**Hand-over: visit to the national agency for technical colleges**

The agency will tender for self-driving carts, each with a six-axis collaborative arm, a two-finger gripper, a wrist camera and a hand-held control panel. The carts will carry workpieces between machine tools and measuring benches while students walk about. The framework is for 200 a year.

What they asked for:

- **Arm:** 5 kg at the tool, and at least 800 mm from the shoulder axis to the centre of the last wrist joint. Tool face to ISO 9409-1-50-4-M6, as they own tools for it. The gripper takes parts up to 45 mm wide.
- **Deck:** carries 1000 N.
- **Driving:** 1 m/s on the level, ramps of 1 in 12 with the deck loaded, and door sills of 10 mm.
- **Room:** body no wider than 800 mm over its controls, and able to turn round inside a 1.2 m circle, because the aisles are narrow.
- **Mass:** 210 kg at most, for the platform lifts in older buildings.
- **Stability:** it must not tip with 5 kg at full reach, at rest or in an emergency stop.
- **Power:** 48 V, to suit their charging supplies, and four hours of mixed work between charges.
- **People:** personnel detection to ISO 3691-4, including someone lying on the floor.
- **Surroundings:** heated workshops with some dust, and drips of coolant on the deck.
- **Upkeep:** college technicians do it with hand tools. Spares must be swappable on site.

Price decides half the tender marks. We need a works cost near €25,000.

We have our own machining, sheet metal, welding, coating, printing and electronics assembly. Our regular suppliers do mouldings in plastic and rubber, vacuum forming, castings of every usual kind, forgings, extrusions, stampings, springs, gears and circuit boards.

# The design

## What the brief turns into

- **Shoulder:** 5 kg at the fingertips, 1.09 m out, is 5 × 9.81 × 1.09 = 53 N m. With the arm's own weight I estimate 140 N m.
- **Ramp:** 175 kg of machine, 5 kg in the gripper and 1000 N on the deck weigh 2766 N. At 1 in 12 they pull back with 230 N.
- **Tipping:** the width limit caps the wheel stance, so the battery must lie low.

## Turning inside 1.2 m

| Choice | Taken | Weighed | Why it loses |
|---|---|---|---|
| Drive | Two wheels amidships, four castors | Two wheels at one end, 295 mm from the middle | The far end sweeps 2 × 801 = 1602 mm |
| | | Four roller wheels | Four motors and drive axes instead of two |
| Plan | Corners cut at 31° | Plain rectangle, 1012 × 762 | Its diagonal is 1267 mm |
| Arm's place | 308 mm from the middle | In the middle | Reaches 380 mm past the end, not 688 |
| Large covers | Vacuum-formed | Injection-moulded | Metre-wide moulds for 200 sets a year |
| Large gears | Component sets in our own housing | Complete gear units | Dearer, three times over |

The battery lies at the end opposite the arm and balances it.

## Keeping the drive wheels on the floor

With six wheels, rigid drive wheels would hang free over a dip. Each drive therefore sits on a swing arm with its pivot 170 mm from the axle. It swings 5° each way, which is 15 mm at the wheel. The crest of a 1 in 12 ramp midway between castors 640 mm apart asks 320/12/2 = 13 mm, and the sill asks 10.

The spring (3.5 mm wire, 19 coils, 2.57 N/mm) is pressed from 188 to 114 mm and gives 190 N. Levered 250/170, and with some 55 N of drive weight, each wheel presses with 335 N, or 250 N in full droop.

The skirt clears the floor by 25 mm. At the foot of a ramp its end, 236 mm ahead of the castor, needs 20.

With 2% rolling resistance, 55 N, each wheel needs (230 + 55)/2 × 0.08 = 11 N m on the ramp, and its 20:1 servo gives 24. At 150 rpm a 160 mm wheel runs 1.26 m/s.

## An arm from two joint sizes

One large module serves base, shoulder and elbow, and a small one serves the three wrists. That means two housing patterns and two drive boards, which serves the cost aim.

| Joint | Asked | Motor through 100:1 | Gear | Rated |
|---|---|---|---|---|
| Shoulder | 140 N m | 2.3 × 100 × 0.7 = 161 | 178 | 150 |
| First wrist | 16 for the load + about 5 = 21 N m | 0.5 × 100 × 0.7 = 35 | 24 | 24 |

The base's crossed-roller bearing, 60 × 90 × 13, takes the overturning moment. At the 250 N m peak that is 2 × 250/0.075 = 6.7 kN, plus the arm's weight. I allow a third of its 24.3 kN static rating, 8.1 kN.

The upper-arm tube, 86 outside and 79 inside, sees 14 MPa at 250 N m. The links measure 408, 376 and 102.5 mm, so the reach is 886 mm.

Every connection between the arm's pieces is a socket with radial screws and a dowel, under an elastic band or cuff. A straight driver reaches them all, and a worn joint is exchanged whole.

## Gripper and camera

One pinion drives two racks in opposite directions, 25 mm each, so the jaws open 50 mm. The motor's 1.5 N m gives 1.5/(2 × 0.0072) = 104 N a jaw before losses; I count on 70. The camera stands 182 mm off the tool axis and clears the second wrist joint. In some poses it could still meet the first wrist joint or the body, and the controller has to keep it out of those. With the elbow folded down, the fingers too can reach the deck, its rails and the antenna, so the controller has to keep them off these as well.

## Carrying the deck load

A 5 mm deck lies on a 12 mm frame on six posts. With 1000 N in mid-span of the 160 mm window, a 200 mm strip of deck sees about 48 MPa. With the load on its end edge, 56 mm beyond the frame, it sees 67. The castors carry some 520 N each on average and are rated for 150 kg. Four rails, 20 mm high, keep the load between the castors and off the camera's lead. The antenna, 22 mm high, still stands in that field and must move.

## Seeing people

Two safety scanners hang at opposite corners, in a slot between skirt and cabinet. Their plane starts at 210 mm, to clear the skirt, and dips 3° toward its own end. It is under 200 mm from 0.1 m ahead and about 150 at 1 m. Ramps are taken at 0.3 m/s, and turns no faster.

## Pieces at 200 machines a year

| Pieces | Material | Process | What it asks of the shape |
|---|---|---|---|
| Joint housings, elbow | A356 | Sand casting, milling | Cored ways, machined ports |
| Arm tubes, foot, tool flange, bearing sleeves | 6061 | Turning, drilling | Round sections |
| Output hubs, bearing caps, output flanges | 7075 | Turning, drilling | Strength in thin lips |
| Rotor shafts, cup clamps | C45 | Turning; the shafts ground | Hard seal track on the large shafts |
| Chassis plate, tray, cabinet floor, brackets | S235 | Laser, bending, welding | Flat blanks, open bends |
| Top frame; deck and hatch | 6061; 5052 | Laser, drilling | Flat |
| Posts | 6063 profile | Sawing, tapping | Threads in the ends |
| Swing arms, clevises, gripper body, deck rails | 6061 | Milling | Few set-ups |
| Shell, skirt halves | ABS | Vacuum forming, routing | 1.2° draft, large radii |
| Joint caps; pendant halves | PC-ABS; ABS | Moulding | Even walls, draft |
| Camera hood, pendant hook and shoes | PA12 | Printing | No tool |

Gears, motors, brakes, encoders, bearings, castors, tyres, battery, scanners, cameras, computers and switches are bought.

## Leads through turning joints

Power and bus run through all six hollow shafts, from board to board and on to the gripper. The camera's lead runs outside. One turn round an 88 mm wrist takes π × (88 + 7) = 298 mm, so the last two wrists together need 323 + 2 × 298 = 919 mm. I leave 1010 between plug and clip. The first wrist needs 463 and has 510.

## Building and mending it

1. Build and test the six joints on the bench.
2. Weld and coat the chassis, then fit posts, castors, drives and tray.
3. Slide on the skirt halves from the ends, then the battery on its door.
4. Fit cabinet floor, scanners, controls, pendant bay and top frame.
5. Lower the shell; fit deck with its rails, seal and hatch.
6. Join the arm, set it in its foot, plug in and close the caps.
7. Fit camera and gripper, hang up the pendant, calibrate.

For service the hatch comes off with six screws. The battery slides out with its door after two.

## Check against the brief

| Target | Verdict |
|---|---|
| 5 kg at the tool | First wrist's torque met, 24 N m against 21; the shoulder's isn't shown: 150 leaves 7% over an estimated 140, so its moment must be worked out from weighed parts; grip to be tested: 2 × 70 N at a friction of 0.5 holds 70 N against 49, and oily parts hold less. A ledge at each fingertip, 3 mm deep, therefore carries the part's weight while the gripper points down, and parts must stand on blocks that let the ledges in and out |
| Reach 800 mm | Met, 886 |
| ISO tool face | Met: four M6 on 50, spigot 63, recess 31.5, dowel 6 |
| Parts to 45 mm | Met, 50 from ledge to ledge, as the pads are set back by the ledge's depth; at 3 mm, parts under 6 mm can't be held |
| Deck 1000 N | Met by calculation: 67 MPa in the deck, which yields at some 190, and 1000 × 310/4/1200 = 65 in the frame's 50 mm web, which yields at 240 |
| 1 m/s | Met, 1.26 |
| Ramp, loaded | Torque met; grip to be tested: battery end first, the slope asks a friction of (230 + 55)/(670 − 0.3 × 285) = 0.49. Arm end first it asks 285/(670 + 0.3 × 285) = 0.38, so routes must climb ramps and cross sills that way, and go down ramps battery end first, as braking then presses the drive wheels on |
| Sill 10 mm | Wheel travel met, 15; climbing missed battery end first or loaded, to be tested arm end first: a square edge holds the two front castors back with 0.75 × 2 × 274 = 411 N, and at a friction of 0.6 the drive wheels push with 0.6 × 670/1.18 = 341 battery end first, and 490 the other way. To mount the edge themselves, they ask a friction of √(80² − 70²)/70 = 0.55. Battery end first, or with a loaded deck, it takes a run-up or a bevelled sill. Can the agency bevel the sills on loaded routes? |
| Width 800 mm | Met, 702 over the stop buttons and 762 over the skirt, which covers the castors; its pressure-sensitive edges must stay under 19 on each side |
| 1.2 m circle | Met, about 1.10 m: the skirt's cut corners lie 529 mm from the middle, and up to 19 mm of edge come on top |
| 210 kg | Not shown: the estimate is 175, but the parts may bring it to 191, and the skirt's edges may then add 19 at most; all must be weighed before release |
| No tipping | Met at rest: 159 N m asked across and 181 along. Emergency stop to be tested: it asks 231, and at 175 kg the castors hold (1766 − 670) × 0.261 = 286. Along, it asks 253, and they hold (1766 − 670) × 0.270 = 296. At 191 kg they hold 327 across. With the castors 40 mm further in on each side it would be (1766 − 670) × 0.221 = 242, hardly more than is asked. Braking the wheels with the arm stretched ahead comes on top: work that out, or have the controller fold the arm for driving. A deck load outside the castors would use up this reserve, so the rails keep it between them, and nothing may be set down elsewhere on the deck |
| 48 V | Met on the machine; do the agency's supplies give the charging voltage of lithium iron phosphate? |
| Four hours | To be tested: 80% of 1.92 kWh allows 384 W on average |
| ISO 3691-4 | Ahead to be tested; missed beside the body, where the plane stays over 200 mm. Pressure-sensitive edges on the skirt's sides and corners must stop the wheels there. Two things are still to be worked out: their place, as the lamps take the height at which they would meet someone lying down, and their travel, which decides how slowly it turns |
| Dust and coolant | To be tested; a lip seal closes the slot round the deck, but the fan slots are open, and the filter mats that they need aren't in the model yet |
| Hand tools, spares on site | Met down to whole joints |
| €25,000 | Not costed; served by the repeated joints, built-in gear sets and formed covers; the parts list must be priced before we tender |

Trade-offs that I accept:

- The scanner's dip shortens the range for mapping. A foot on the floor isn't seen, so the protective fields reach a foot's length further, 1.5 m ahead at full speed instead of 1.2.
- Bonded parts inside a joint can't be replaced singly.

Two more faults stay open. The camera's lead can catch on a cap after several whole wrist turns, so it needs a guide there, and new programs run slowly first. The scanner's dip can't be adjusted, yet half a degree too little at the bend lifts the plane by 2.4 mm at 0.1 m, to over 200, so its bracket needs shims.

The model that follows still lacks the skirt's pressure-sensitive edges, and they hold up its release; fields, routes and turning speed must be set, and the arm's force on a person measured, before the first drive among people.

design.py (build123d, millimetres) builds the pieces and their assembly, and ends with product, the parts list, where each made piece names the folder of its shop programs. Its other words: bodies: what moves as one, the first standing still; joins: how the copies of a body hold; joints: a tree, each at 0 in the pose drawn; stops: copies that meet at the end of a range; couples: gears, screws, belts and cables; rolls: how it runs on the floor; springs: their two ends; cables: drawn only; order: each copy with the way it comes from, and how far; show: about six seconds of the product at work; along: threaded on before the wire is fixed; carries: the load of its use; yearly: how many are made in a year; spec: the ratings, loads, sizes and flows of such a product; drives: what moves each axis; tools: tool points with their payload. Part 1 of 5:

FILE: design.py
"""Mobile manipulator: a differential-drive carrier with a six-axis collaborative arm, a gripper and a wrist camera."""

import math
from collections import defaultdict
from functools import cache
from typing import NamedTuple

from build123d import *


# ---------------------------------------------------------------- body, in plan
HALF_LENGTH, HALF_WIDTH = 498, 333
CORNER_REACH, CORNER_ANGLE = 512, 31  # the cut corners: distance from the middle, and the way they face
END_BLEND, SIDE_BLEND = 110, 100
WALL, DRAFT = 3, 1.2  # both formed covers
LEAN = math.tan(math.radians(DRAFT))

# ---------------------------------------------------------------- skirt
SKIRT_Z, SKIRT_OUT, SKIRT_SIDE, SKIRT_EDGE = 25, 8, 40, 14  # its sides stand out by so much more than its ends and corners, to cover the castors
SKIRT_MOUTH = (760, 572, 40)  # wide enough for each half to be drawn off past its scanner
SKIRT_SEAM = 1  # between the two halves, which are drawn off over the ends
SKIRT_SCREWS = [(x * a, y * b) for x, y in ((50, 298), (220, 298), (420, 90)) for a in (-1, 1) for b in (-1, 1)]
LAMP_X, LAMP_Z = 262, 97
LAMP_BAR, LAMP_BAR_AT, LAMP_PLAY = (50, 11), 42, 0.4
LENS_SIDE, LENS_T, LENS_BOSS, LAMP_SCREW_AT = 104, 2, 8, 38
LAMP_BOARD, LAMP_PLUG = 92, (0, 38)
DISPLAY, DISPLAY_Z = (96, 46), 152
PANEL_HOLE, SMALL_HOLE = 22.3, 16.2  # IEC 60947-5-1 panel holes
SKIRT_STOP_Z, CORNER_ALONG = 160, 4
MAIN_SWITCH_AT, RESET_AT, RELEASE_AT = (-112, 116), (-106, 160), (15, 100)
SOCKETS_AT = [(84, 162), (84, 117)]
CHARGER, CHARGER_PITCH, CHARGER_HOLE = (150, 50, 14), 130, 20
STRAP, STRAP_PITCH, DOOR_STRAP_Y = (140, 25, 9), 120, 48  # on the battery's door and behind the pendant

# ---------------------------------------------------------------- chassis
PLATE_Z, PLATE_T, PLATE_PLAN = 188, 8, (440, 350, 468)
PLATE_TOP = PLATE_Z + PLATE_T
SKIRT_TOP = PLATE_TOP + WALL
WINDOW = (110, 130, 15)  # in plate and floor, for the leads
WAIST, WAIST_TUBE = (730, 420), (30, 60, 4)
SIDE_TUBE_SCREWS, END_TUBE_SCREWS = (-240, 0, 240), (-80, 80)
RISER, RISER_WALL, CASTOR_AT = (100, 100, 60), 8, (295, 286)  # as far out as the castors swivel clear of the lamps
CASTOR_D, CASTOR_W, CASTOR_H, CASTOR_TRAIL = 100, 32, 128, 25
CASTOR_PLATE, CASTOR_HOLES = (100, 85, 3), (80, 60)
TRAY, TRAY_T, TRAY_FLANGE, TRAY_X = (430, 232, 160), 3, 32, 275
TRAY_SCREWS = [(x, y) for x in (-185, -25, 135) for y in (-139, 139)]
BATTERY, BATTERY_BOSS, BATTERY_SCREWS = (404, 228, 130), (16, 17), (180, 90)  # it slides out of the far end, with its door
BATTERY_Z = PLATE_Z - TRAY[2] + TRAY_T + BATTERY[2] / 2
BATTERY_NOSE, BATTERY_GRIP, BATTERY_PLUG = 10, (110, 70, 30), (38, 18, 12)  # the lead-in round its inner end, the pockets of its two handles, and its plug
DOOR, DOOR_X, DOOR_LUG, DOOR_LUG_RISE, COVER_GAP = (280, 138, 3), 501, (20, 20, 30), 15, 1.5  # the lugs lie over the middle, so the battery fits one way up
TRAY_END, TRAY_SOCKET, TRAY_SOCKET_PITCH = (60, 4), (84, 30, 4), 68  # the battery plugs itself in as it slides home
P_CLIPS, CLIP_GAP = {6.5: (10, 1.2, 11, 4, 4.4), 8: (10, 1.2, 12, 4, 4.4), 16: (12, 1.4, 16, 5, 5.3)}, 0.2  # by bundle: width, thickness, way to the screw, thread, hole
CLIPS_AT = {8: [(x, y) for x in (-130, 130) for y in (-176, 176)], 16: [(-140, -20), (-340, -20)]}
WHEEL_D, WHEEL_W, WHEEL_Y, RIM_D = 160, 44, 278, 130
HUB_BOSS, HUB_LENGTH, HUB_WEB, HUB_RIM, HUB_INSET = 40, 36, 10, 6, 6
AXLE_D, KEY, KEY_LENGTH = 20, 6, 25  # DIN 6885 key
SWING_Y, SWING_T, SWING_EYE = 222, 24, 48
PIVOT, PIVOT_D, PIVOT_EYE, BUSH = (-170, -30), 12, 17, (14, 9, 20, 1)  # from the wheel's axis; low, so that traction changes a wheel's load by only 0.3 of itself
LUG_X, LUG_Z, LUG_T, LUG_END, LUG_HOLE = 80, -20, 14, 100, 18
CLEVIS, CLEVIS_LUGS, CLEVIS_GAP, CLEVIS_SLOT, CLEVIS_SCREWS = (45, 156), (13.5, 17.2), 26.3, 48, (28, 26)
GEAR_PILOT, GEAR_PCD = 50, 70
GUIDE_D, GUIDE_STEM, LUG_TRAVEL = 24, 13, 23
# Each wheel presses with 335 N, and 250 at the end of its droop. The castors keep 1253 N; all trailed inward, they hold 327 N m across and 338 along.
# With 5 kg at full reach the arm asks 159 across and 181 along at rest, 231 and 253 in a brake stop, and 261 and 283 at its peak torque.
SPRING_D, SPRING_WIRE, SPRING_COILS, SPRING_FREE = 35, 3.5, 19, 188
SPRING_FITTED = PLATE_Z - WHEEL_D / 2 - LUG_Z - LUG_T
GUIDE_LENGTH = SPRING_FITTED + LUG_T + LUG_TRAVEL
SWING_RANGE = (-5, 5)  # 15 mm each way at the wheel: a ramp of 1 in 12, or a sill of 13 mm

# ---------------------------------------------------------------- cabinet
SHELL_Z, SHOULDER, SHOULDER_BLEND = 250, 27, 10
DECK_Z, DECK_T, DECK_IN = 610, 5, 37
SHELL_TOP, SHELL_MOUTH = DECK_Z - DECK_T / 2, DECK_IN - COVER_GAP  # the shell lifts off past the deck, once the seal between them is pulled out
BAY_WINDOW, BAY_Z = (436, 280, 32), 430
STOP_Z, START_Z, SELECTOR_Z = 556, 480, 383
STOP_DEPTH, BUTTON_DEPTH, BUZZER_Z = 22, 26, 380  # all that is fixed in the shell is short enough to pass the deck's edge
TAB_X, TAB_Z, TAB_W, TAB_H = 288, 272, 30, 26
HATCH, HATCH_Z, HATCH_STRIP, HATCH_SCREWS = (560, 210, 12), 415, (590, 40, 5), (-250, 0, 250)  # in the far side
FLOOR_Z, FLOOR_T, FLOOR_IN = PLATE_TOP + WAIST_TUBE[1], 4, 12
FLOOR_TOP = FLOOR_Z + FLOOR_T
POST, POST_X, POST_Y = 40, 312, 155
POSTS = [(x, y) for x in (-POST_X, 0, POST_X) for y in (-POST_Y, POST_Y)]
FRAME_T, FRAME_PLAN = 12, (405, 250, 450)
FRAME_Z = DECK_Z - DECK_T - FRAME_T
FRAME_WINDOWS = [(-110, 0, 160, 250), (185, -60, 310, 130), (185, 90, 310, 70)]
DECK_SCREWS = [(x, y) for x in (-260, -90, 90, 260) for y in (-232, 232)] + [(x, y) for x in (-388, 388) for y in (-120, 120)]
DECK_RAIL, DECK_RAIL_PITCH, DECK_RAIL_X, DECK_RAIL_Y = (340, 12, 20), 200, (-75, 270), 265  # they keep a load between the castors, and off the camera's lead
ARM_LEAD_HOLE, GLAND_AT, GROMMET_HOLE = 40, (-362, -205), 16
BAY, BAY_T, BAY_BACK, BAY_GAP = (452, 287), 1.5, 415, 1  # inside sizes
BAY_FEET = [(-436, -190), (-436, 190), (-470, -120), (-470, 140)]
BAY_LEAD, GLAND_HOLE = (-182, 365), 12.3
LEAD_HOOK, LEAD_HOOK_Z, LEAD_HOOK_PITCH = (44, 41, 56), 520, 26  # drum, its length, and the rim that keeps the pendant's spare lead on it
PENDANT_LEAD_D, HANK_TURNS, HANK_PITCH, HANK_BOTTOM = 5, 6, 5.5, (32, 335)  # 4 m in all; radius and height of the turns' lower bend
DECK_SEAL = [(0, 0), (2, 0), (5.5, -4.4), (5, -5.3), (2.5, -3.6), (2.5, -6), (1, -7.5), (0, -7.5), (-1, -DECK_T), (0, -DECK_T)]  # outward and up from the deck's top edge
VENT, VENT_PITCH, VENT_COUNT, VENT_Y, VENT_Z = (60, 6), 11, 7, 65, 470
FAN, FAN_T, FAN_PITCH = 80, 15, 71.5
SCANNER, SCANNER_CORNERS, SCANNER_HEAD, SCANNER_PITCH, SCAN_PLANE = (80, 48), (6, 35), (70, 47), 48, 67  # a safety scanner of 80 x 80 x 95, hung head down; its plane lies 67 from its base
SCANNER_AT, SCANNER_FACING, SCAN_Z, SCAN_DIP = (390, -246), -45, 210, 3  # the plane clears the skirt and dips ahead of its end: under 200 from 0.1 m on, 150 at 1 m
SCANNER_PLAY, SCANNER_WELL = 2.5, 80  # round its body in the floor, and the opening for its head in plate and skirt
BRACKET, BRACKET_T, BRACKET_SCREWS = (82, 60, 36), 3, (24, 52)  # the scanner's: width, overhang and foot; the screws from the heel, and apart
RAIL, RAIL_AT, RAIL_SCREWS = (300, 35, 7.5), (165, 255), (-142, 142)  # EN 60715 top-hat rail
FLAT_BOARD, FLAT_BOARD_HOLES, FLAT_BOARD_RISE = (76, 96), (66, 86), 8
POWER_BOARD_AT, OUTLET_BOARD_AT = (125, 20), (235, 20)
POWER_PLUGS = {"switched": (-24, 14), "battery minus": (-24, -14), "arm": (16, 26), "right wheel": (16, 0), "left wheel": (16, -26)}
OUTLETS = {"24 V": (-8, 30), "computer": (24, 30), **{name: (-8, 15 - 15 * k) for k, name in enumerate(("controller", "safety", "fan", "panel"))},
           "signals": (24, 15), "wheel drive": (24, 0)}
HOOD, HOOD_AT, HOOD_WALL, HOOD_SCREWS = (72, 270, 88), (322, -92), 2.5, (46, 236)
DEPTH_CAMERA, DEPTH_CAMERA_Z, DEPTH_CAMERA_PITCH = (26, 124, 29), 50, 95
ANTENNA, ANTENNA_AT = (56, 150, 22), (215, -105)
BOARD_T = 1.6
EDGE_BREAK = 0.3  # on the cut edges of sheet pieces that are too long for the tumbler


class Case(NamedTuple):
    """A bought unit in a flanged case: its size, where it stands on the cabinet's floor, its lead sockets and the way they face."""
    size: tuple
    at: tuple
    sockets: int
    facing: int

    @property
    def feet(self):
        return [(a * (self.size[0] / 2 + 7), b * (self.size[1] / 2 - 8)) for a in (-1, 1) for b in (-1, 1)]

    @property
    def place(self):
        return Pos(*self.at, FLOOR_TOP) * Rot(0, 0, self.facing)


ARM_CONTROLLER = Case((200, 240, 110), (-185, 0), 9, 0)
COMPUTER = Case((190, 120, 65), (180, -100), 8, 180)
WHEEL_DRIVE = Case((190, 80, 45), (180, 120), 7, 180)
CONTACTORS = [Case((56, 56, 62), (x, 260), 4, 270) for x in (-110, -40)]
FUSE_HOLDER = Case((70, 52, 34), (-235, 260), 3, 0)
CASES = [("Arm controller", ARM_CONTROLLER), ("Computer", COMPUTER), ("Wheel drive", WHEEL_DRIVE), *[("Contactor", case) for case in CONTACTORS], ("Main fuse", FUSE_HOLDER)]

# ---------------------------------------------------------------- pendant
PENDANT, PENDANT_EAR, PENDANT_WALL, PENDANT_SPLIT = (280, 242, 44), (26, 92), 2.5, 16
PENDANT_AT, PENDANT_LEAN, PENDANT_DRAFT = (-490, 26, 301), 5, 1
SCREEN, SCREEN_AT = (222, 180), (-8, 113)
PENDANT_STOP_AT, PENDANT_KEY_AT = (137, 175), (133, 217)
PENDANT_SCREWS = [(-128, 12), (128, 12), (-128, 230), (-5, 230), (112, 230), (128, 120)]
PENDANT_LEAD = (32, 29, 8.4)  # height, depth, hole
SHOE, SHOE_X, SHOE_SCREWS = (22, 8, 70), 70, (14, 44)
TONGUE, HOOK_WIDTH, HOOK_T, HOOK_LAP, HOOK_FLARE, HOOK_SCREWS = (5, 14), 190, 9.5, 12, 7, (78, 88)  # a bar on the pendant's back has a flared pocket for each shoe's tongue
HAND_STRAP_AT, ENABLE_AT = (-110, 160), (-50, 178)  # the enabling switch lies under the fingers of the hand in the strap

# ---------------------------------------------------------------- arm
ARM_X, SHOULDER_HEIGHT, UPPER_ARM, FOREARM, FLANGE_REACH = -308, 128, 408, 376, 94
ELBOW_OFFSET, ELBOW_REACH = 61, 115
UPPER_ARM_LEAN, FOREARM_RISE, WRIST_PITCH, WRIST_YAW, TOOL_ROLL = 13, 29, 29, 0, -22
UPPER_TUBE, UPPER_TUBE_BORE, TUBE_FLARE = 86, 79, 14
FOREARM_TUBE, FOREARM_TUBE_BORE = 70, 56
FOOT_D, FOOT_T, FOOT_PCD, FOOT_DOWEL = 160, 12, 132, 6
FOOT_SLOT = 8  # long: one dowel places the foot by a hole, and the other clocks it by a slot that points at that hole
TOOL_SPIGOT, TOOL_RECESS, TOOL_PCD, TOOL_DOWEL = (63, 6.5), (31.5, 6.2), 50, 6  # ISO 9409-1-50-4-M6
TOOL_BORE, TOOL_SOCKET_Z, TOOL_SOCKET_ANGLE = (56, 30), 23, 150
TOOL_SOCKET_PITCH, TOOL_SPOT_FACE = 1, (16, 1)  # M8 x 1, the mounting thread of an IEC 61076-2-104 socket
ELBOW_SECTIONS = [  # inner point, outer point and wall of each round section of the bend
    ((53, -43), (-53, -43), 10), ((54, -42), (-50, -18), 7), ((56, -41), (-36, 10), 5.5), ((60, -40.5), (-8, 32), 5),
    ((68, -40), (32, 40), 5), ((82, -39), (70, 39.5), 6), ((103, -38), (103, 38), 9)]
RATIO, LEAD_IN = 100, 0.5
BOND, FIT, CAP_PLAY = 0.04, 0.04, 0.85  # glue gap, slip fit and a moulded cap's play, on a diameter
BEARING_GRIP = 0.012  # of a ground journal in its inner ring, k5
SEAL_GRIP, STRETCH = 0.6, 0.0205  # a seal's collar and lip are so much tighter than their seats; bands and cuffs are so much under size
GASKET_T, GASKET_FITTED = 1.5, 1  # under a cap
SCREW_SUNK, BAND_T, BAND_PROUD, SEAL_LIP, DOWEL_PLAY = 0.4, 1.5, 0.5, 2.5, 0.02
PLATE_SCREW_ANGLES, POST_ANGLES, READER_ANGLE, READER_SPREAD = (80, 150, 210, 280), (60, 180, 300), 120, 18


class Joint(NamedTuple):
    """One size of joint. The origin is where the port's axis meets the barrel's; z runs to the output, x out of the port."""
    name: str
    barrel: float  # outside diameter
    front: float
    rear: float
    cap_top: float
    cap_wall: float
    cap_edge: float
    reach: float  # to the port's face
    port: float  # outside diameter
    socket: tuple  # diameter, depth
    port_screws: tuple  # count, thread, length
    port_screw_depth: float  # from the port's face
    dowel: tuple  # that clocks the port: diameter, length
    blend: float
    seat: float  # of the gear
    flange: tuple  # what the gear's screws hold: diameter, thickness, bolt circle, thread, screw length
    output: tuple  # the face that takes the hub: z, bolt circle, count of screws, thread, screw length
    drive_end: tuple  # the gear's face that takes the rotor shaft: z, bolt circle, length of the holes in the shaft, screw length
    sleeve: tuple  # round the motor, where the cable passes: radius, z of its front end
    stator: tuple  # diameter, bore, stack length, end winding, bare rim, z of the shoulder
    rotor_bore: float
    shaft: tuple  # journal diameter, bore
    bearing: tuple  # outside diameter, width
    plate: tuple  # z of its seat, diameter, thickness, bolt circle, thread, screw length
    notch: tuple  # inner radius, width
    brake: tuple  # diameter, thickness, bolt circle, thread, screw length
    tube: tuple  # diameter in its bush, bore
    posts: tuple  # length under the board, and over it
    board: float  # diameter

    @property
    def mate(self):  # z of the next link's port face
        return self.front + SEAL_LIP

    @property
    def face(self):
        return self.output[0]

    @property
    def gear_end(self):
        return self.drive_end[0]

    @property
    def step(self):  # diameter and length of the band's seat on the port
        return self.port - 2 * BAND_T, self.reach - self.barrel / 2 - (2 if self.barrel > 100 else 1)

    @property
    def brake_z(self):
        return self.plate[0] - self.plate[2]

    @property
    def ring_z(self):  # rear face of the motor's encoder ring
        return self.brake_z - self.brake[1] - 2.7

    @property
    def tube_z(self):  # rear face of the output's encoder ring; the reader lies between the two
        return self.ring_z - 4.5

    @property
    def rim_z(self):  # of the cap
        return self.rear - GASKET_FITTED

    @property
    def board_z(self):
        return self.brake_z - self.posts[0]

    @property
    def well_z(self):  # underside of the cap's screw wells
        return self.board_z - BOARD_T - self.posts[1]


LARGE = Joint("Large", barrel=120, front=58, rear=-54, cap_top=-78, cap_wall=2.5, cap_edge=7, reach=80, port=106, socket=(94, 16.5), port_screws=(8, 5, 12), port_screw_depth=10.5, dowel=(4, 8), blend=4,
              seat=6, flange=(110, 36.5, 100, 5, 45), output=(57, 40, 8, 8, 35), drive_end=(9, 52, 5, 16), sleeve=(47, -9),
              stator=(85, 63, 23, 5.5, 2.2, -27), rotor_bore=51, shaft=(45, 42), bearing=(58, 7), plate=(-30, 110, 10, 98, 4, 16), notch=(34, 16),
              brake=(88, 11, 80, 3, 16), tube=(20, 17), posts=(22, 8), board=107)
SMALL = Joint("Small", barrel=88, front=43, rear=-40, cap_top=-64.5, cap_wall=2, cap_edge=5, reach=57, port=76, socket=(66, 13.5), port_screws=(8, 3, 8), port_screw_depth=7.2, dowel=(3, 6), blend=3,
              seat=30, flange=(84, 7, 74, 3, 12), output=(50, 40, 12, 3, 10), drive_end=(-5.5, 25.5, 12.5, 16), sleeve=(36, 18),
              stator=(60, 43, 10, 4.5, 1.8, -16), rotor_bore=33, shaft=(17, 15), bearing=(23, 4), plate=(-22, 80, 6.5, 67, 3, 12), notch=(23, 14),
              brake=(58, 11, 51, 2.5, 16), tube=(14, 12), posts=(22, 8), board=75)
UNIT_BODY, UNIT_DEPTH, UNIT_BORE, UNIT_SHAFT, UNIT_INPUT, UNIT_OUTPUT, UNIT_PILOT = 64, 28.5, 19, 24, 32, 54, 2.5  # the small joints' hollow gear unit of size 17
SPLINE_W, SPLINE_PD, CUP_RISE, CUP_BOSS, CUP_BORE, CUP_WEB, CAM_W, CAM_BORE = 14, 81.3, 23.8, 52, 26, 6.8, 12, 44  # the large joints' cup gear set of size 32
SHIELD_BORE, SHIELD_T, SLEEVE_BORE, CLAMP_T, CLAMP_BORE, CLAMP_GRIP = 61, 1.5, 85, 10, 21.5, 0.03
SHAFT_SEAL, SHIELD_LIP = (59, 68, 5), 0.8  # between the large gear and its motor, and the shoulder that it is pressed against
OUTER_NIP, INNER_NIP = 0.1, 0.08  # the seats of the output bearing are so much shorter than its rings, which run to 0.06 under
ROLLERS, NOSE_BEARING = (60, 90, 13), (25, 37, 7)  # under the large joints' output, and in the nose of their rotor shaft
ROLLER_SHOULDER, HUB_NECK = 4, 5  # how far the shoulders cover the output bearing's rings, and how far the hub enters its bore
ROLLER_LIP, ROLLER_WALL, ROLLER_FLANGE, HUB_GAP = 2.5, 1.5, 4.5, 1  # of the bearing cap, which stands inside the next link's port, and the hub's gap over it
ROLLER_SCREWS, GEAR_SCREW_NOTCH = (101, 12, 4, 16), 10  # the bearing cap's bolt circle, count, thread and length; the gear's screws lie under it, in notches of the sleeve
ROLLERS_TOP = LARGE.face + HUB_NECK
SPLINE_Z, ROLLERS_Z, NOSE_Z = LARGE.seat + SHIELD_T, ROLLERS_TOP - ROLLERS[2], LARGE.gear_end + CAM_W - NOSE_BEARING[2]
CUP_Z = SPLINE_Z + SPLINE_W + CUP_RISE
TUBE_STEP, TUBE_BUSH = 0.2, (1, 3, 4)  # the cable tube's shoulder; wall, length and flange of its bush in the drive board
SPIGOT_HEIGHT = 3  # of the housing, inside the cap
FOOT_HEIGHT = SHOULDER_HEIGHT - LARGE.mate
TOOL_LENGTH = FLANGE_REACH - SMALL.mate
CAMERA_LEAD, LEAD_SLEEVE, TIE = 7, 13, (4.8, 1.3)
WRIST_CLIP, WRIST_CLIP_SKEW = 6.5, 30  # the P-clip that grips that lead on the second wrist joint, and its angle to the barrel, which leads the loop away from the cap
WRIST_CLIP_Z, WRIST_CLIP_SCREW = -4, 10  # its screw's place along the barrel, and length
_, WRIST_CLIP_T, WRIST_CLIP_REACH, WRIST_CLIP_THREAD, _ = P_CLIPS[WRIST_CLIP]
WRIST_CLIP_FOOT = 2 * WRIST_CLIP_T + CLIP_GAP

# ---------------------------------------------------------------- camera and gripper, from the tool flange's face; x toward the camera
CAMERA_X, CAMERA_PLATE_T, CAMERA_NECK, CAMERA_EYE, CAMERA_HOLE = 182, 8, 30, 76, 34
CAMERA, CAMERA_Z, CAMERA_SCREWS, LENS = (44, 35), -24, (20, 12), (39, 42)  # camera, plug and mount pass the second wrist joint with 25 mm for a finger, ISO 13854
CAMERA_SCREWS_Z, CAMERA_PLUG = 12, (15, 30)  # from the camera's back; the plug off the lens axis, and its length
MOUNT, MOUNT_SCREWS = (8, 30, 80), 16
RING_LIGHT, RING_LIGHT_PCD, LIGHT_PLATE_T = (90, 44, 22), 64, 5
LIGHT_Z = CAMERA_Z + CAMERA[1] + LENS[1] + 4
GRIPPER, GRIPPER_EDGE, GRIPPER_BORE, GRIPPER_FLOOR, GRIPPER_LEAD_Z = (60, 50, 116), 4, 30, 12, 14
HEAD, HEAD_FLOOR, HEAD_POCKET, COVER_T = (84, 50, 14), 5, (80, 34, 3), 3
HEAD_SCREWS, COVER_SCREWS = (13, 42), (70, 42)
HEAD_DOWEL, HEAD_DOWEL_PCD, HEAD_DOWEL_SEAT = (3, 20), 46, 4  # through body, head and cover
MODULE, TEETH, PINION_W, BACKLASH = 0.8, 18, 8, 0.06
MOTOR_SHAFT, MOTOR_FLAT, MOTOR_BOSS, MOTOR_PCD = 6, 2.5, 16, 22
RACK_PLAY, SLOT_PLAY = 0.1, 0.2  # across its pocket and its slot, and along that; the pocket is packed with lithium grease
RACK_HEADROOM = 0.15  # between the pocket's floor and the cover
RACK, RACK_BACK, RACK_BOSS, RACK_SCREWS = (-30, 14), HEAD_POCKET[1] / 2 - RACK_PLAY / 2, (8, 12.8, 12, 6.4), (5, 11)
JAW_STROKE, JAW_OPEN = 25, 14
FINGER, FINGER_FOOT, PAD, LEDGE = (6, 16, 69), (13, 7), (2, 14, 26), (3, 3)  # the ledge's depth and thickness; it carries the part, and the pad is set back by its depth
PITCH_R = MODULE * TEETH / 2
RACK_H = HEAD[2] - HEAD_FLOOR - RACK_HEADROOM
BOSS_H = COVER_T + 0.5

# ---------------------------------------------------------------- threads and screws
PITCH = {2: 0.4, 2.5: 0.45, 3: 0.5, 4: 0.7, 5: 0.8, 6: 1, 8: 1.25, 10: 1.5, 12: 1.5}
CLEARANCE = {2: 2.4, 2.5: 2.9, 3: 3.4, 4: 4.5, 5: 5.5, 6: 6.6, 8: 9}
CAP_HEAD = {2: (3.8, 1.5), 2.5: (4.5, 2), 3: (5.5, 2.5), 4: (7, 3), 5: (8.5, 4), 6: (10, 5), 8: (13, 6)}  # diameter, key
BUTTON_HEAD = {3: (5.7, 1.65, 2), 4: (7.6, 2.2, 2.5), 5: (9.5, 2.75, 3), 6: (10.5, 3.3, 4)}  # diameter, height, key
WASHERS = {4: (12, 4.3, 1), 6: (25, 6.4, 4), 8: (24, 8.4, 2)}  # diameter, bore, thickness
SUNK_HEAD = 2.24  # ISO 10642, times the thread
TAPPING, TAPPING_PILOT = 2.9, 2.3

UP, DOWN = (Align.CENTER, Align.CENTER, Align.MIN), (Align.CENTER, Align.CENTER, Align.MAX)
HOME, OVER, ON_X, ON_Y = Pos(), Rot(180, 0, 0), Rot(0, 90, 0), Rot(-90, 0, 0)


# ================================================================ helpers
class Holes(NamedTuple):
    """Like holes. Each place has z pointing out of the face; depth is that of the full diameter, or of the thread."""
    at: list
    d: float
    depth: float
    kind: str = "drill"  # drill, ream or tap
    blind: bool = False
    sink: float = 0  # countersink diameter
    pocket: tuple = ()  # counterbore diameter and depth
    fine: float = 0  # pitch, if it isn't the usual one

    @property
    def pitch(self):
        return self.fine or PITCH.get(self.d, 0)

    @property
    def core(self):
        return self.d - self.pitch if self.kind == "tap" else self.d

    @property
    def drilled(self):
        return self.depth + (2 * self.pitch if self.kind == "tap" and self.blind else 0)


def clear(at, thread, depth, **more):
    return Holes(at, CLEARANCE[thread], depth, **more)


def sunk(at, thread, depth, below=0.0):
    return clear(at, thread, depth, sink=SUNK_HEAD * thread + 2 * below)


def drill(sets):
    """Cuts the holes in the part that is being built."""
    for h in sets:
        r, mouth = h.d / 2, (h.pocket or (h.sink or h.d,))[0] / 2
        lead = [(mouth, 0.2), (mouth, -h.pocket[1]), (r, -h.pocket[1])] if h.pocket else [(mouth + 0.2, 0.2), (r, r - mouth)] if h.sink else [(r, 0.2)]
        end = [(h.core / 2, -h.depth), (h.core / 2, -h.drilled)] if h.drilled > h.depth else []
        cutter = turned([(0, 0.2), *lead, (r, -h.depth), *end, (0, -h.drilled)])
        with Locations(*h.at):
            add(cutter, mode=Mode.SUBTRACT)


def spots(points, z, down=False):
    return [Pos(x, y, z) * (OVER if down else Pos()) for x, y in points]


def grid(pitch, at=(0, 0)):
    return [(at[0] + a * pitch[0] / 2, at[1] + b * pitch[1] / 2) for a in (-1, 1) for b in (-1, 1)]


def circle(pcd, angles, start=0):
    """Points on a bolt circle: at the angles given, or so many evenly spaced."""
    angles = [start + k * 360 / angles for k in range(angles)] if isinstance(angles, int) else angles
    return [(pcd / 2 * math.cos(math.radians(a)), pcd / 2 * math.sin(math.radians(a))) for a in angles]


def radial(d, z, count):
    return [Rot(0, 0, (k + 0.5) * 360 / count) * Pos(d / 2, 0, z) * Rot(0, 90, 0) for k in range(count)]


def frame(origin, x, z):
    return Location(Plane(origin, x, z))


def section(points, plane=Plane.XZ):
    """A closed outline; on the XZ plane its points are (radius, z)."""
    with BuildSketch(plane) as s:
        Polygon(*points, align=None)
    return s.sketch


def ring_profile(outer, bore, z0, z1):
    return [(bore / 2, z0), (outer / 2, z0), (outer / 2, z1), (bore / 2, z1)]


def turned(points):
    with BuildPart() as part:
        revolve(section(points), Axis.Z)
    return part.part


def plan(inset=0.0, z=0.0, size=(HALF_LENGTH, HALF_WIDTH, CORNER_REACH), blends=(END_BLEND, SIDE_BLEND)):
    """The body seen from above: a rectangle with cut and blended corners."""
    length, width, reach = (v - inset for v in size)
    c, s = math.cos(math.radians(CORNER_ANGLE)), math.sin(math.radians(CORNER_ANGLE))
    half = [(length, -(reach - length * c) / s), (length, (reach - length * c) / s), ((reach - width * s) / c, width), (-(reach - width * s) / c, width)]
    with BuildSketch(Plane.XY.offset(z)) as outline:
        Polygon(*half, *[(-x, -y) for x, y in half], align=None)
        fillet([v for v in outline.vertices() if abs(v.X) > length - 0.01], blends[0] - inset)
        fillet([v for v in outline.vertices() if abs(v.Y) > width - 0.01], blends[1] - inset)
    return outline.sketch


def on_wall(facing, along, z, inset):
    """A place on a cover's wall, z outward and y up. The wall faces so many degrees from +x; along runs to the right, seen from outside."""
    reach = {0: HALF_LENGTH, 90: HALF_WIDTH}.get(facing % 180, CORNER_REACH)
    return Rot(0, 0, facing) * frame((reach - inset, along, z), (0, 1, 0), (1, 0, LEAN))


def on_skirt(facing, along, z):
    return on_wall(facing, along, z, (z - SKIRT_Z) * LEAN - SKIRT_OUT - SKIRT_SIDE * (facing % 180 == 90))


def on_shell(facing, along, z):
    return on_wall(facing, along, z, (z - SHELL_Z) * LEAN)


def rounded(length, width, radius):
    with BuildSketch() as s:
        RectangleRounded(length, width, radius)
    return s.sketch


def stadiums(windows):
    with BuildSketch() as s:
        for x, y, length, width in windows:
            with Locations((x, y)):
                RectangleRounded(length, width, 15)
    return s.sketch


# ================================================================ arm: made pieces
def port_face(j):
    """The side port's face, z out of it and x along the barrel."""
    return frame((j.reach, 0, 0), (0, 0, 1), (1, 0, 0))


def port_wall(j):
    return (j.step[0] - j.socket[0]) / 2


def port_holes(j, face):
    """The radial screws of a port, and between two of them the dowel that clocks it."""
    count, thread, _ = j.port_screws
    return [sunk([face * p for p in radial(j.step[0], -j.port_screw_depth, count)], thread, port_wall(j) + 1, SCREW_SUNK),
            Holes([face * Pos(j.step[0] / 2, 0, -j.port_screw_depth) * ON_X], j.dowel[0] + DOWEL_PLAY, port_wall(j) + 1, "ream")]


def dowel_seats(j, at):
    """In a spigot, at these heights and angles."""
    return Holes([Rot(0, 0, angle) * Pos((j.socket[0] - FIT) / 2, 0, z) * ON_X for z, angle in at], j.dowel[0] + DOWEL_PLAY, j.dowel[1] + 0.3 - port_wall(j), "ream", True)


def socket_profile(j, z=0.0):
    """A port's socket, from its face at z inward."""
    r, depth = j.socket[0] / 2, j.socket[1]
    return [(r + LEAD_IN, z), (r, z - LEAD_IN), (r, z - depth)]


def port_bore(j):
    return j.socket[0] - 8


def finish_port(j, face):
    """Socket, band seat and screw holes of a cast port."""
    d, length = j.step
    add(face * turned([(0, 0), *socket_profile(j), (0, -j.socket[1])]), mode=Mode.SUBTRACT)
    add(face * turned(ring_profile(j.port + 16, d, -length, 0)), mode=Mode.SUBTRACT)
    drill(port_holes(j, face))


@cache
def housing_skin(j, stock=0.0):
    """Barrel and port as one solid; stock lengthens the three ends."""
    with BuildPart() as skin:
        Cylinder(j.barrel / 2, 2 * j.barrel)
        with Locations(Rot(0, 90, 0)):
            Cylinder(j.port / 2, j.reach + stock, align=UP)
        fillet([e for e in skin.edges() if e.geom_type not in (GeomType.CIRCLE, GeomType.LINE)], j.blend)
        split(bisect_by=Plane.XY.offset(j.front + stock), keep=Keep.BOTTOM)
        split(bisect_by=Plane.XY.offset(j.rear - SPIGOT_HEIGHT - stock))
    return skin.part


def housing_bores(j):
    """Diameter and floor of each bore: from the front for seal, gear, stator and windings; from the rear for the electrics and the bearing plate."""
    od, _, _, _, rim, shoulder = j.stator
    gear = [(j.barrel - 4.6, j.front - 3), (j.flange[0] + FIT, j.seat)] if j == LARGE else [(j.flange[0] + 0.4, j.seat), (UNIT_BODY, j.seat - UNIT_DEPTH - 0.5)]
    front = gear + [(od + BOND, shoulder), (od - 2 * rim + 2, j.plate[0])]
    return front, [(j.plate[1] + 0.6, j.plate[0] - 5), (j.plate[1], j.plate[0])]


@cache
def port_room(j, stock=0.0):
    """The cored way from the port to the rear chamber, round the motor's sleeve and the ring that takes the gear's screws. stock stays on the sleeve's end."""
    (sleeve, ring_z), end = j.sleeve, j.plate[0] - stock
    with BuildPart() as room:
        with Locations(Rot(0, 90, 0)):
            Cylinder(port_bore(j) / 2, j.reach, align=UP)
        revolve(section([(0, end), (sleeve, end), (sleeve, ring_z), (j.barrel / 2, ring_z), (j.barrel / 2, j.front), (0, j.front)]), Axis.Z, mode=Mode.SUBTRACT)
    return room.part


def housing_holes(j):
    _, t, _, thread, length = j.flange
    z, _, plate_t, plate_pcd, plate_thread, plate_length = j.plate
    return [Holes(spots(gear_bolts(j), j.seat), thread, length - t + 1.5, "tap", True),
            Holes(spots(circle(plate_pcd, PLATE_SCREW_ANGLES), z, True), plate_thread, plate_length - plate_t + 1.5, "tap", True)]


WRIST_CLIP_HOLE = frame((0, SMALL.barrel / 2, WRIST_CLIP_Z), (-1, 0, 0), (0, 1, 0))
WRIST_CLIP_SEAT = WRIST_CLIP_HOLE * Rot(0, 0, WRIST_CLIP_SKEW) * Pos(-WRIST_CLIP_REACH, 0)


def clip_holes(j):
    """For the clip of the camera's lead, in the thick wall round the small joint's stator."""
    depth = WRIST_CLIP_SCREW - WRIST_CLIP_FOOT + 1.5 * PITCH[WRIST_CLIP_THREAD]
    return [Holes([WRIST_CLIP_HOLE], WRIST_CLIP_THREAD, depth, "tap", True)] if j == SMALL else []


def cap_seat(j):
    return j.barrel - 2 * j.cap_wall - CAP_PLAY


@cache
def housing(j):
    front, rear = housing_bores(j)
    end = j.rear - SPIGOT_HEIGHT
    room, z = [(0, j.front)], j.front
    for k, (d, floor) in enumerate(front):
        room += [(d / 2 + LEAD_IN, z), (d / 2, z - LEAD_IN), (d / 2, floor)] if k < 3 else [(d / 2, z), (d / 2, floor)]
        z = floor
    room += [(rear[1][0] / 2, z), (rear[1][0] / 2, rear[0][1]), (rear[0][0] / 2, rear[0][1]), (rear[0][0] / 2, end), (0, end)]
    with BuildPart() as part:
        add(housing_skin(j))
        revolve(section(room), Axis.Z, mode=Mode.SUBTRACT)
        add(port_room(j), mode=Mode.SUBTRACT)
        revolve(section(ring_profile(j.barrel + 16, cap_seat(j), end, j.rear)), Axis.Z, mode=Mode.SUBTRACT)
        finish_port(j, port_face(j))
        drill(housing_holes(j) + clip_holes(j))
    return part.part


def hub_height(j):
    return j.mate + j.socket[1] - j.face


def hub_floor(j):
    """The height of the face that the cable tube's flange is sunk in; the large hub is dished down to it."""
    return 6 if j == LARGE else hub_height(j)


def hub_profile(j):
    """Outside and inside of the output hub, each from its outer face toward the gear."""
    r, h, floor, tube = (j.socket[0] - FIT) / 2, hub_height(j), hub_floor(j), (j.tube[0] + BOND) / 2 + TUBE_STEP
    rim, seat = [(r - LEAD_IN, h), (r, h - LEAD_IN)], [(tube + 1.6, floor), (tube + 1.6, floor - 1.5), (tube, floor - 1.5)]
    if j == LARGE:  # a shoulder on the output bearing, a neck in it, and a pilot in the output flange
        shoulder, neck, pilot, dish = ROLLERS[0] / 2 + ROLLER_SHOULDER, (ROLLERS[0] - FIT) / 2, (CUP_BORE - FIT) / 2, CUP_BOSS / 2 + 1
        under = HUB_NECK + ROLLER_LIP + HUB_GAP
        return (rim + [(r, under), (shoulder, under), (shoulder, HUB_NECK), (neck, HUB_NECK), (neck, LEAD_IN), (neck - LEAD_IN, 0), (pilot, 0), (pilot, LEAD_IN - 5), (pilot - LEAD_IN, -5)],
                [(dish, h), (dish, floor)] + seat + [(tube, -5)])
    pilot, room = (UNIT_OUTPUT + FIT) / 2, UNIT_SHAFT / 2 + 1
    return rim + [(r, -UNIT_PILOT)], seat + [(tube, 1.6), (room, 1.6), (room, 0), (pilot, 0), (pilot, LEAD_IN - UNIT_PILOT), (pilot + LEAD_IN, -UNIT_PILOT)]


def output_bolts(j):
    _, pcd, count, _, _ = j.output
    return circle(pcd, count, 180 / count)


def hub_holes(j):
    thread, length = j.output[3:]
    count, port_thread, port_length = j.port_screws
    h, grip, z = hub_floor(j), port_length + SCREW_SUNK - port_wall(j), j.mate + j.port_screw_depth - j.face
    return [clear(spots(output_bolts(j), h), thread, h, pocket=() if j == LARGE else (CAP_HEAD[thread][0] + 1, h - length + 1.25 * thread + 0.25)),
            Holes(radial(j.socket[0] - FIT, z, count), port_thread, grip + 1.5 * PITCH[port_thread], "tap", True), dowel_seats(j, [(z, 0)])]


@cache
def output_hub(j):
    outside, inside = hub_profile(j)
    with BuildPart() as part:
        revolve(section(outside + inside[::-1]), Axis.Z)
        drill(hub_holes(j))
    return part.part


def cable_tube_profile(j):
    """From the end that runs in the drive board's bush, past the shoulder for the encoder ring, to the flange in the hub."""
    r, body, end, top = j.tube[0] / 2, j.tube[0] / 2 + TUBE_STEP, j.board_z + TUBE_BUSH[0] - TUBE_BUSH[1], j.face + hub_floor(j)
    return [(r - 0.3, end), (r, end + 0.3), (r, j.tube_z + 1.5), (body, j.tube_z + 1.5), (body, top - 1.5), (body + 1.5, top - 1.5), (body + 1.5, top)]


@cache
def cable_tube(j):
    outside, bore = cable_tube_profile(j), j.tube[1] / 2
    with BuildPart() as part:
        revolve(section(outside + [(bore, outside[-1][1]), (bore, outside[0][1])]), Axis.Z)
    return part.part


def rotor_z(j):
    low = j.stator[5] - (2 if j == LARGE else 1)
    return low, low + j.stator[2] + 4


def journal_profile(j, stock=0.0):
    """From the encoder's end to the bearing's shoulder. Brake disc and encoder ring are bonded on, against the bearing; stock stays on the bearing's seat, for grinding."""
    slip, tight, race = (j.shaft[0] - BOND) / 2, (j.shaft[0] + BEARING_GRIP) / 2 + stock, j.plate[0] - j.bearing[1]
    return [(slip - 0.3, j.ring_z), (slip, j.ring_z + 0.3), (slip, race - 1), (tight, race - 0.5), (tight, j.plate[0]), (j.shaft[0] / 2 + 1, j.plate[0])]


def shaft_profile(j, stock=0.0):
    """Outside and inside of the rotor shaft, each from the encoder's end toward the gear."""
    neck, seat, bore = j.shaft[0] / 2 + 1, (j.rotor_bore - BOND) / 2, j.shaft[1] / 2
    low, high = rotor_z(j)
    if j == LARGE:  # a collar that the wave generator is screwed to, hardened and ground for the seal; a spigot in that, and in the spigot the nose bearing
        r, pilot, nose, top = SHAFT_SEAL[0] / 2, (CAM_BORE - FIT) / 2, (NOSE_BEARING[1] - BEARING_GRIP) / 2, j.gear_end + CAM_W
        collar = [(r + stock, high), (r + stock, j.gear_end - 2 * (LEAD_IN + stock)), (r - LEAD_IN, j.gear_end)]
        return (journal_profile(j, stock) + [(neck, low - 0.5), (seat, low), (seat, high), *collar, (pilot, j.gear_end), (pilot, top - LEAD_IN), (pilot - LEAD_IN, top)],
                [(bore, j.ring_z), (bore, j.gear_end - 3), (nose - 1.5, j.gear_end - 3), (nose - 1.5, NOSE_Z), (nose, NOSE_Z), (nose, top - LEAD_IN), (nose + LEAD_IN, top)])
    pilot, top, web = (UNIT_BORE - FIT) / 2, j.gear_end + 4, j.gear_end - j.drive_end[2]  # a spigot in the gear's input; the screws lie round the journal
    return (journal_profile(j, stock) + [(neck, web), (seat + 1.5, web), (seat + 1.5, low), (seat, low), (seat, j.gear_end - 0.3), (seat - 0.3, j.gear_end),
                                         (pilot, j.gear_end), (pilot, top - 0.3), (pilot - 0.3, top)], [(bore, j.ring_z), (bore, top)])


def input_bolts(j):
    return circle(j.drive_end[1], 6)


def shaft_holes(j):
    at = spots(input_bolts(j), j.gear_end)
    return [Holes(at, 3, j.drive_end[2], "tap", True) if j == LARGE else Holes(at, 3.2, j.drive_end[2])]


@cache
def rotor_shaft(j):
    outside, inside = shaft_profile(j)
    with BuildPart() as part:
        revolve(section(outside + inside[::-1]), Axis.Z)
        drill(shaft_holes(j))
    return part.part


def plate_profile(j):
    """Outside and inside of the bearing plate, each from the motor's side to the brake's."""
    r, t, seat, floor = (j.plate[1] - FIT) / 2, j.plate[2], (j.bearing[0] + BOND) / 2, -j.bearing[1] - 1
    return [(r - LEAD_IN, 0), (r, -LEAD_IN), (r, -t)], [(seat + 0.3, 0), (seat, -0.3), (seat, floor), (j.shaft[0] / 2 + 1.5, floor), (j.shaft[0] / 2 + 1.5, -t)]


def plate_holes(j):
    _, _, t, pcd, thread, _ = j.plate
    return [clear(spots(circle(pcd, PLATE_SCREW_ANGLES), -t, True), thread, t), Holes(spots(circle(pcd, POST_ANGLES), -t, True), 3, t, "tap"),
            Holes(spots(circle(j.brake[2], POST_ANGLES), -t, True), j.brake[3], t, "tap")]


def lead_notch(inner, width):
    with BuildSketch() as s:
        with Locations((inner + 30, 0)):
            RectangleRounded(60, width, 4.5)
    return s.sketch


def winding_recess(j):
    """How deep the plate is sunk, to stay 1 mm off the motor's end winding."""
    return j.plate[0] - j.stator[5] + j.stator[3] + 1


@cache
def bearing_plate(j):
    outside, inside = plate_profile(j)
    with BuildPart() as part:
        revolve(section(outside + inside[::-1]), Axis.Z)
        if winding_recess(j) > 0:
            revolve(section(ring_profile(*j.stator[:2], -winding_recess(j), 0)), Axis.Z, mode=Mode.SUBTRACT)
        extrude(lead_notch(*j.notch), -j.plate[2], mode=Mode.SUBTRACT)
        drill(plate_holes(j))
    return part.part


def gear_bolts(j):
    return circle(j.flange[2], 12, 15)


# What carries the large joints' gear set, in the joint's frame. Twelve screws draw sleeve, circular spline and shield onto the housing's seat, and twelve the cap onto the sleeve;
# eight draw hub, output flange, flexspline and clamp together. Outside and inside of each, from the output's side toward the motor.
# Cap and hub bear on the bearing's rings first, and the screws draw the nip shut (M4 at 3 N m, M8 at 28); both rings are bonded in their seats as well.
STACK_PLAY = 0.1  # of cap and sleeve in the housing; the gear is turned by hand to centre them before the screws are drawn tight
STACK_R, GEAR_SCREW_Z = (LARGE.flange[0] + FIT - STACK_PLAY) / 2, LARGE.seat + LARGE.flange[1]
OUTER_LIP, INNER_LIP, CLAMP_Z = ROLLERS[1] / 2 - ROLLER_SHOULDER, ROLLERS[0] / 2 + ROLLER_SHOULDER, CUP_Z - CUP_WEB - CLAMP_T
CAP_Z, FLANGE_TOP, SEAL_Z = ROLLERS_Z + OUTER_NIP, LARGE.face - INNER_NIP, SPLINE_Z - SHAFT_SEAL[2]

CAP_R, CAP_SCREW_Z = ROLLERS[1] / 2 + ROLLER_WALL, ROLLERS_Z + ROLLER_FLANGE
BEARING_CAP = ([(CAP_R, ROLLERS_TOP + ROLLER_LIP), (CAP_R, CAP_SCREW_Z), (STACK_R, CAP_SCREW_Z), (STACK_R, CAP_Z + LEAD_IN), (STACK_R - LEAD_IN, CAP_Z)],
               [(OUTER_LIP, ROLLERS_TOP + ROLLER_LIP), (OUTER_LIP, ROLLERS_TOP), ((ROLLERS[1] + FIT / 2) / 2, ROLLERS_TOP), ((ROLLERS[1] + FIT / 2) / 2, CAP_Z + LEAD_IN), (ROLLERS[1] / 2 + LEAD_IN, CAP_Z)])
BEARING_SLEEVE = ([(STACK_R, ROLLERS_Z), (STACK_R, SPLINE_Z + SPLINE_W + LEAD_IN), (STACK_R - LEAD_IN, SPLINE_Z + SPLINE_W)],
                  [(OUTER_LIP, ROLLERS_Z), (OUTER_LIP, ROLLERS_Z - 3), (SLEEVE_BORE / 2, ROLLERS_Z - 5), (SLEEVE_BORE / 2, SPLINE_Z + SPLINE_W)])
OUTPUT_FLANGE = ([(ROLLERS[0] / 2 - LEAD_IN, FLANGE_TOP), ((ROLLERS[0] - FIT / 2) / 2, FLANGE_TOP - LEAD_IN), ((ROLLERS[0] - FIT / 2) / 2, ROLLERS_Z), (INNER_LIP, ROLLERS_Z), (INNER_LIP, CUP_Z + 1), (CUP_BOSS / 2, CUP_Z + 1), (CUP_BOSS / 2, CUP_Z)],
                 [(CUP_BORE / 2 + LEAD_IN, FLANGE_TOP), (CUP_BORE / 2, FLANGE_TOP - LEAD_IN), (CUP_BORE / 2, CUP_Z + LEAD_IN), (CUP_BORE / 2 + LEAD_IN, CUP_Z)])
CUP_CLAMP = ([(CUP_BORE / 2 - LEAD_IN, CUP_Z + 4), ((CUP_BORE + CLAMP_GRIP) / 2, CUP_Z + 4 - LEAD_IN), ((CUP_BORE + CLAMP_GRIP) / 2, CLAMP_Z + CLAMP_T), (CUP_BOSS / 2 - LEAD_IN, CLAMP_Z + CLAMP_T), (CUP_BOSS / 2, CLAMP_Z + CLAMP_T - LEAD_IN),
              (CUP_BOSS / 2, CLAMP_Z), (NOSE_BEARING[0] / 2 + 1.5, CLAMP_Z), (NOSE_BEARING[0] / 2 + 1.5, NOSE_Z + NOSE_BEARING[2]), ((NOSE_BEARING[0] - FIT / 2) / 2, NOSE_Z + NOSE_BEARING[2]),
              ((NOSE_BEARING[0] - FIT / 2) / 2, NOSE_Z + LEAD_IN), (NOSE_BEARING[0] / 2 - LEAD_IN, NOSE_Z)], [(CLAMP_BORE / 2, CUP_Z + 4), (CLAMP_BORE / 2, NOSE_Z)])
SHIELD_R, SHIELD_PILOT, SEAL_R = LARGE.flange[0] / 2 - 0.2, LARGE.stator[0] / 2, SHAFT_SEAL[1] / 2  # the shield carries the shaft seal, and is centred in the stator's bore
GREASE_SHIELD = ([(SEAL_R + 3, SPLINE_Z + SHIELD_LIP), (SEAL_R + 3, SPLINE_Z), (SHIELD_R, SPLINE_Z), (SHIELD_R, LARGE.seat), (SHIELD_PILOT, LARGE.seat), (SHIELD_PILOT, SEAL_Z + LEAD_IN), (SHIELD_PILOT - LEAD_IN, SEAL_Z)],
                 [(SHIELD_BORE / 2, SPLINE_Z + SHIELD_LIP), (SHIELD_BORE / 2, SPLINE_Z), (SEAL_R, SPLINE_Z), (SEAL_R, SEAL_Z + 2 * LEAD_IN), (SEAL_R + LEAD_IN, SEAL_Z)])
CAP_BOLTS = circle(*ROLLER_SCREWS[:2])
BEARING_CAP_HOLES = clear(spots(CAP_BOLTS, CAP_SCREW_Z), ROLLER_SCREWS[2], CAP_SCREW_Z - CAP_Z)
SLEEVE_HOLES = clear(spots(gear_bolts(LARGE), GEAR_SCREW_Z), LARGE.flange[3], GEAR_SCREW_Z - SPLINE_Z - SPLINE_W)
SLEEVE_THREADS = Holes(spots(CAP_BOLTS, ROLLERS_Z), ROLLER_SCREWS[2], ROLLER_SCREWS[3] - ROLLER_FLANGE + 1.5, "tap", True)
SHIELD_HOLES = clear(spots(gear_bolts(LARGE), SPLINE_Z), LARGE.flange[3], SHIELD_T)
OUTPUT_FLANGE_HOLES = clear(spots(output_bolts(LARGE), FLANGE_TOP), LARGE.output[3], FLANGE_TOP - CUP_Z)
CLAMP_HOLES = Holes(spots(output_bolts(LARGE), CLAMP_Z + CLAMP_T), LARGE.output[3], CLAMP_T, "tap")


def drilled_ring(profile, holes):
    outside, inside = profile
    with BuildPart() as part:
        revolve(section(outside + inside[::-1]), Axis.Z)
        drill([holes])
    return part.part


@cache
def make_bearing_cap():
    return drilled_ring(BEARING_CAP, BEARING_CAP_HOLES)


@cache
def make_bearing_sleeve():
    with BuildPart() as part:
        add(drilled_ring(BEARING_SLEEVE, SLEEVE_HOLES))
        with BuildSketch(Plane.XY.offset(GEAR_SCREW_Z)):
            for bolt in gear_bolts(LARGE):
                SlotCenterPoint(Vector(bolt).normalized() * STACK_R, bolt, GEAR_SCREW_NOTCH)
        extrude(amount=ROLLERS_Z - GEAR_SCREW_Z, mode=Mode.SUBTRACT)
        drill([SLEEVE_THREADS])
    return part.part


@cache
def make_output_flange():
    return drilled_ring(OUTPUT_FLANGE, OUTPUT_FLANGE_HOLES)


@cache
def make_cup_clamp():
    return drilled_ring(CUP_CLAMP, CLAMP_HOLES)


@cache
def make_grease_shield():
    return drilled_ring(GREASE_SHIELD, SHIELD_HOLES)


def board_notch(j):
    return j.board / 2 - 9, 12


def board_hole(j):
    return j.tube[0] + 2 * TUBE_BUSH[0] + 0.1


def board_plugs(j):
    """All sockets open sideways. For each: the middle of its pins, the way that it faces, and how far from there the wires leave the mated plug. Brake and encoder plug in under the board."""
    if j == LARGE:
        return {"shaft": (-38, 0, 0, 22), "port": (-4, -21, 0, 23), "motor": (10, 29, 0, 22), "shaft data": (20, -8, 180, 6), "port data": (32, 4, 0, 6), "brake": (36, 20, 270, 8), "encoder": (21, -30, 180, 6)}
    return {"shaft": (-27, 0, 0, 22), "port": (-14, -18, 0, 23), "motor": (2, 19, 0, 16), "shaft data": (15, -9.5, 180, 6), "port data": (15, 9.5, 0, 6), "brake": (23, 16, 270, 8), "encoder": (14, -18, 180, 6), "tool": (18, 0, 180, 8)}


@cache
def drive_board(j):
    with BuildPart() as part:
        with BuildSketch():
            Circle(j.board / 2)
            Circle(board_hole(j) / 2, mode=Mode.SUBTRACT)
            add(lead_notch(*board_notch(j)), mode=Mode.SUBTRACT)
            with Locations(*circle(j.plate[3], POST_ANGLES)):
                Circle(1.6, mode=Mode.SUBTRACT)
            if j == SMALL:  # for the peg of the motor's Micro-Fit socket
                with Locations(board_plugs(j)["motor"][:2]), Locations((4.32, 0)):
                    Circle(1.5, mode=Mode.SUBTRACT)
        extrude(amount=BOARD_T)
    return part.part


def cap_body(j, wall=0.0):
    """The cap's outside, or with wall the room in it. z = 0 is its rim."""
    r, h = j.barrel / 2 - wall, j.rim_z - j.cap_top - wall
    with BuildPart() as part:
        Cone(r, r - h * math.tan(math.radians(1.5)), h, align=UP)
        fillet(part.edges().filter_by(GeomType.CIRCLE).sort_by(Axis.Z)[-1], j.cap_edge - wall)
    return part.part


def cap_wells(j):
    """Bosses under the three screw heads, and the wells and holes in them."""
    floor, h, at = j.rim_z - j.well_z, j.rim_z - j.cap_top, circle(j.plate[3], POST_ANGLES)
    with BuildPart() as bosses:
        with Locations(*spots(at, floor)):
            Cone(4.6, 5, h - floor - j.cap_wall / 2, align=UP)
    with BuildPart() as wells:
        with Locations(*spots(at, floor + 2)):
            Cone(3.1, 3.3, h - floor, align=UP)
            Cylinder(CLEARANCE[3] / 2, 2, align=DOWN)
    return bosses.part & cap_body(j, j.cap_wall / 4), wells.part


@cache
def cap(j):
    bosses, wells = cap_wells(j)
    with BuildPart() as part:
        add(cap_body(j))
        add(cap_body(j, j.cap_wall), mode=Mode.SUBTRACT)
        add(bosses)
        add(wells, mode=Mode.SUBTRACT)
    return part.part


def gasket_outline(j):
    with BuildSketch() as s:
        Circle(j.barrel / 2 - 0.2)
        Circle(cap_seat(j) / 2, mode=Mode.SUBTRACT)
    return s.sketch


@cache
def cap_gasket(j):
    """Drawn as it is cut; the cap squeezes it by a third."""
    with BuildPart() as part:
        extrude(gasket_outline(j), GASKET_T)
    return part.part


def seal_profile(j):
    """z = 0 is the housing's front face; the lip runs on the next link's port."""
    collar, rim, lip = (housing_bores(j)[0][0][0] + SEAL_GRIP) / 2, j.barrel / 2 - 0.3, (j.step[0] - SEAL_GRIP) / 2
    return [(collar - 2, -2.5), (collar, -2.5), (collar, 0), (rim, 0), (rim, 2), (lip + 1.7, 3), (lip + 1.5, 2 * SEAL_LIP), (lip, 2 * SEAL_LIP), (lip, 0), (collar - 2, 0)]


@cache
def lip_seal(j):
    with BuildPart() as part:
        revolve(section(seal_profile(j)), Axis.Z)
    return part.part


def stretched(d):
    """The bore of a band or cuff that grips on d."""
    return round(d * (1 - STRETCH), 1)


def band_bore(j):
    return stretched(j.step[0])


def band_span(j):
    return -j.step[1], -SEAL_LIP - 0.5


@cache
def band(j):
    with BuildPart() as part:
        revolve(section(ring_profile(j.port + 2 * BAND_PROUD, band_bore(j), *band_span(j))), Axis.Z)
    return part.part


CUFF_BORE = band_bore(LARGE)
CUFF_PROFILE = [(CUFF_BORE / 2, -LARGE.step[1]), (LARGE.port / 2 + BAND_PROUD, -LARGE.step[1]), (LARGE.port / 2 + BAND_PROUD, 1), (UPPER_TUBE / 2 + 2, TUBE_FLARE),
                (stretched(UPPER_TUBE) / 2, TUBE_FLARE), (stretched(LARGE.socket[0]) / 2, 1), (stretched(LARGE.socket[0]) / 2, 0), (CUFF_BORE / 2, 0)]


@cache
def make_cuff():
    with BuildPart() as part:
        revolve(section(CUFF_PROFILE), Axis.Z)
    return part.part


def tube_half(j, length, d):
    """An arm tube's outside from its middle to one end; length is between the two port faces."""
    r, end = (j.socket[0] - FIT) / 2, length / 2 + j.socket[1]
    neck = [(d / 2, length / 2 - TUBE_FLARE), (r, length / 2 - 1)] if d < j.socket[0] else [(d / 2, length / 2 - 0.3), (r, length / 2 - 0.3)]
    return neck + [(r, end - LEAD_IN), (r - LEAD_IN, end)]


def tube_holes(j, length, bore):
    """The forearm's two dowels lie on opposite sides."""
    z = length / 2 + j.port_screw_depth
    return [Holes([p for end in (-z, z) for p in radial(j.socket[0] - FIT, end, j.port_screws[0])], j.port_screws[1], (j.socket[0] - bore) / 2 + 0.5, "tap"),
            dowel_seats(j, [(-z, 0), (z, 0 if j == LARGE else 180)])]


def arm_tube(j, length, d, bore):
    half = tube_half(j, length, d)
    end = half[-1][1]
    with BuildPart() as part:
        revolve(section([(r, -z) for r, z in half[::-1]] + half + [(bore / 2, end), (bore / 2, -end)]), Axis.Z)
        drill(tube_holes(j, length, bore))
    return part.part


UPPER_SPAN, FOREARM_SPAN = UPPER_ARM - 2 * LARGE.reach, FOREARM - ELBOW_REACH - SMALL.reach
ELBOW_PORTS = [(LARGE, frame((0, 0, -ELBOW_OFFSET), (1, 0, 0), (0, 0, -1))), (SMALL, frame((ELBOW_REACH, 0, 0), (0, 0, 1), (1, 0, 0)))]


def half_disc(r):
    with BuildSketch() as s:
        with BuildLine():
            ThreePointArc((r, 0), (0, r), (-r, 0))
            Line((-r, 0), (r, 0))
        make_face()
    return s.sketch


@cache
def elbow_body(hollow=False, stock=0.0):
    """The elbow's outside, or the room in it; stock lengthens both ports."""
    halves = []
    for inner, outer, wall in ELBOW_SECTIONS:
        a, b = Vector(inner[0], 0, inner[1]), Vector(outer[0], 0, outer[1])
        r = (a - b).length / 2 - wall * hollow
        halves.append(Plane((a + b) / 2, a - b, (a - b).cross(Vector(0, 1, 0))) * half_disc(r))
    with BuildPart() as part:
        loft(halves)
        mirror(about=Plane.XZ)
        for j, face in ELBOW_PORTS:
            with Locations(face * Pos(0, 0, stock)):
                Cylinder((port_bore(j) if hollow else j.port) / 2, j.step[1] + stock, align=DOWN)
    return part.part


def make_elbow():
    with BuildPart() as part:
        add(elbow_body())
        add(elbow_body(True, 1), mode=Mode.SUBTRACT)
        for j, face in ELBOW_PORTS:
            finish_port(j, face)
    return part.part
